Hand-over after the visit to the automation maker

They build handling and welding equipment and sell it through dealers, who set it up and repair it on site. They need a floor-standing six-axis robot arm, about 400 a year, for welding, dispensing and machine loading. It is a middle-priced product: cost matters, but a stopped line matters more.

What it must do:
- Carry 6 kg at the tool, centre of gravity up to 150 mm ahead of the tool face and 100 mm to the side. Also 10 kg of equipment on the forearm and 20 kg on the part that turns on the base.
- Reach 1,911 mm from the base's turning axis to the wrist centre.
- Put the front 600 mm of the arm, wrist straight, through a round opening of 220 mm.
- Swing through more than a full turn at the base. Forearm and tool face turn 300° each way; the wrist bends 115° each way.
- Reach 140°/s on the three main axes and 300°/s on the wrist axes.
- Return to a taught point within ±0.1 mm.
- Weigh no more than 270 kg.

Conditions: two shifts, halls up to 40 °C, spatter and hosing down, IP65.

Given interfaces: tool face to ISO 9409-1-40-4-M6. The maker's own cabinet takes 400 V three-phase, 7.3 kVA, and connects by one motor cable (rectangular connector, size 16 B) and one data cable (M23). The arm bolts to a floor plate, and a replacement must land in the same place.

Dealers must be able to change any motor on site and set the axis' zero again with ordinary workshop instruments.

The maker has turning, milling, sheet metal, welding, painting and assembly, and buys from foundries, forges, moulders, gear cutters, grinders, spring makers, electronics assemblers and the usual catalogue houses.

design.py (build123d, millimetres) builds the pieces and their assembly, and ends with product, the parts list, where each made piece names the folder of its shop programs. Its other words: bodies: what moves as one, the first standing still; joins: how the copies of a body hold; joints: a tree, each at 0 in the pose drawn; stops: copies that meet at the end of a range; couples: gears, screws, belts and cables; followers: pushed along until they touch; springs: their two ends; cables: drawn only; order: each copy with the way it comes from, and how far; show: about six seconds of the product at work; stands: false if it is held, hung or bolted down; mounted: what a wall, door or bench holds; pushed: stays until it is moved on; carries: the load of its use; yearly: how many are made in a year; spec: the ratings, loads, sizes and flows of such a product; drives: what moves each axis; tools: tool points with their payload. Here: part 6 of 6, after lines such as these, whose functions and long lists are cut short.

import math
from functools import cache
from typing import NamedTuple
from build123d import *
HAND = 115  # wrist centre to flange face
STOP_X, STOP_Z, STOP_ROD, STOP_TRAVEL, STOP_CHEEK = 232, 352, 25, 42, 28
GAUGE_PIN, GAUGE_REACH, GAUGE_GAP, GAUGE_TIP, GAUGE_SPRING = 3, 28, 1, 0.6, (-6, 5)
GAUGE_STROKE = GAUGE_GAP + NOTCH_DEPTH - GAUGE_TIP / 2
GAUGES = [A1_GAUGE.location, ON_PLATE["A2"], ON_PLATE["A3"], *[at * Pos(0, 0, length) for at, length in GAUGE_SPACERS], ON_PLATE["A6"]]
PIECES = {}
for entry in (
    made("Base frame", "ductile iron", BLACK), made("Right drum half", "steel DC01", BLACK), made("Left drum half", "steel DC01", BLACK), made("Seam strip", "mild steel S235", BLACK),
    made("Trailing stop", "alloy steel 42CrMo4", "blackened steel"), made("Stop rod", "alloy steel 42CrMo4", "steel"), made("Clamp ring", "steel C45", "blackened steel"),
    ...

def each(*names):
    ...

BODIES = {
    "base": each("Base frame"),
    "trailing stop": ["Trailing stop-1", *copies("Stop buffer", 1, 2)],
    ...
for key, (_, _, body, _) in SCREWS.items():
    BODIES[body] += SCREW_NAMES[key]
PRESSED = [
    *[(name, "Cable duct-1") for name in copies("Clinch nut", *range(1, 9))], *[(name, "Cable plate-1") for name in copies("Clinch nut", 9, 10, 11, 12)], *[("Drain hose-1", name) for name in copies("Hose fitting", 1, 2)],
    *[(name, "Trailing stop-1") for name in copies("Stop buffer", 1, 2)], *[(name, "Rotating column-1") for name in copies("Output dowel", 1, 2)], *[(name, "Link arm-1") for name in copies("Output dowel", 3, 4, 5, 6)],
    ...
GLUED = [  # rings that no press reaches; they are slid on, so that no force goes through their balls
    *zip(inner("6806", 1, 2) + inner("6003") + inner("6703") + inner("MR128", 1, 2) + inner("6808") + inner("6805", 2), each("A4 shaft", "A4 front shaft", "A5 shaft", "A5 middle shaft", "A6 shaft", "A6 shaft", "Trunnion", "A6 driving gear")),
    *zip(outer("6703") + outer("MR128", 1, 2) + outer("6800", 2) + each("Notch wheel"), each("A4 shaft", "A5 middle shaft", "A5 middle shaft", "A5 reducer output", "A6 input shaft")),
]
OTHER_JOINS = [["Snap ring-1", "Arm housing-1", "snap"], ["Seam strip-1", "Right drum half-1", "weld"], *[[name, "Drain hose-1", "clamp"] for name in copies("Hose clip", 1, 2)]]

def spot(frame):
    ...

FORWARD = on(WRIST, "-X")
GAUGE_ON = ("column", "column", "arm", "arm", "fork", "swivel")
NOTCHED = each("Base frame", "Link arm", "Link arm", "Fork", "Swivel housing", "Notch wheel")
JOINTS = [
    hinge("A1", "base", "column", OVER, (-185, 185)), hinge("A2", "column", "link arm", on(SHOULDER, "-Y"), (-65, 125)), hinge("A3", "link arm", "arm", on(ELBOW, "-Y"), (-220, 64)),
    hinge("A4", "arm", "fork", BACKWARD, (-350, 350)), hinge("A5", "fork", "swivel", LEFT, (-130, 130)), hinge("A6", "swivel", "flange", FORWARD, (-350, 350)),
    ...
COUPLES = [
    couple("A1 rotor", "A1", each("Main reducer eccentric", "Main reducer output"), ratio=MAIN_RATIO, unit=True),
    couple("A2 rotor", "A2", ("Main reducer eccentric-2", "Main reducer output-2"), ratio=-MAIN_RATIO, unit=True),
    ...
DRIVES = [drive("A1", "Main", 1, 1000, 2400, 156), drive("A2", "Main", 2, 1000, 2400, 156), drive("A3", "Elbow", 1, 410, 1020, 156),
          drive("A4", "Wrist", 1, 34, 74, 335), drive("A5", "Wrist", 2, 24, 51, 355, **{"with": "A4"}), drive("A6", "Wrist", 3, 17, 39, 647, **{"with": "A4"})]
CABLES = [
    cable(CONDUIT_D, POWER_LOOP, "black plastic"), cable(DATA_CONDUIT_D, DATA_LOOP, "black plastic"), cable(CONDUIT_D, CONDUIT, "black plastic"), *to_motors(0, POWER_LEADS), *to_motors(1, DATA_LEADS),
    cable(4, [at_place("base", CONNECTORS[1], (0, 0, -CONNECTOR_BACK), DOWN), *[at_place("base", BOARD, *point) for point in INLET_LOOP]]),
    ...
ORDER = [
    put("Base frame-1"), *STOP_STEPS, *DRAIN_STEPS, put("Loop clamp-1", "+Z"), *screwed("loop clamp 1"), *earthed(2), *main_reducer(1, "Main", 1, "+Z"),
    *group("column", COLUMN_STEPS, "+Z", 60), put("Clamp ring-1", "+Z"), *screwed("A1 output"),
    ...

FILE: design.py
product = {
    "name": "Six-axis long-reach industrial arm",
    "yearly": 400,
    "pieces": PIECES,
    "bodies": BODIES,
    "joins": [[a, b, "press"] for a, b in PRESSED] + [[a, b, "glue"] for a, b in GLUED] + OTHER_JOINS,  # screws and plugs are set with thread locker, which also seals them, and the oil rooms' flanges with liquid gasket; neither is listed
    "joints": JOINTS,
    "stops": [*[{"joint": "trailing stop", "at": way * STOP_TRAVEL, "between": [f"Stop buffer-{k}", "Base frame-1"]} for way, k in ((1, 1), (-1, 2))],
              *[{"joint": f"A{k} gauge", "at": at, "between": between} for k, notched in enumerate(NOTCHED, 1) for at, between in ((0, [f"Gauge clip-{2 * k}", f"Gauge cartridge-{k}"]), (GAUGE_STROKE, [f"Gauge pin-{k}", notched]))]],
    "springs": [{"copy": f"Gauge spring-{k}", "from": [parent, spot(at * Pos(0, 0, GAUGE_SPRING[0]))], "to": [f"A{k} gauge", spot(at * Pos(0, 0, GAUGE_SPRING[1]))]} for k, (parent, at) in enumerate(zip(GAUGE_ON, GAUGES), 1)],
    "followers": [{"joint": "trailing stop", "between": each("Trailing stop", "Stop pin"), "pushed": True}],
    "couples": COUPLES,
    "drives": DRIVES,
    "tools": [{"on": "Tool flange-1", "at": spot(FORWARD * Pos(0, 0, HAND)), "payload_kg": 6}],
    "cables": CABLES,
    "order": ORDER,
    "show": [
        {"move": {"A1": 70, "A2": 40, "A3": -10, "A5": 60}, "seconds": 1.3},
        {"move": {"A2": 58, "A3": -8, "A5": 40, "A6": 90}, "seconds": 0.7},
        {"move": {"A1": 0, "A2": -25, "A3": -20, "A4": 120, "A5": -60, "A6": -90}, "seconds": 1.3},
        {"move": {"A1": -115, "A2": 30, "A3": -15, "A4": 0, "A5": 75, "A6": -260}, "seconds": 1.5},
        {"move": {"A1": 0, "A2": 0, "A3": 0, "A5": 0, "A6": 0}, "seconds": 1.4},
    ],
    "carries": [{"on": ["Tool flange-1"], "newtons": 60}, {"on": ["Arm housing-1"], "newtons": 100}, {"on": ["Rotating column-1"], "newtons": 200}],
    "stands": False,
    "mounted": ["Base frame-1"],
    "spec": {"grams": 240000, "volts": 400, "watts": 7300, "ip": 65, "mates": [["Tool flange-1", "PCD 40"]]},
}
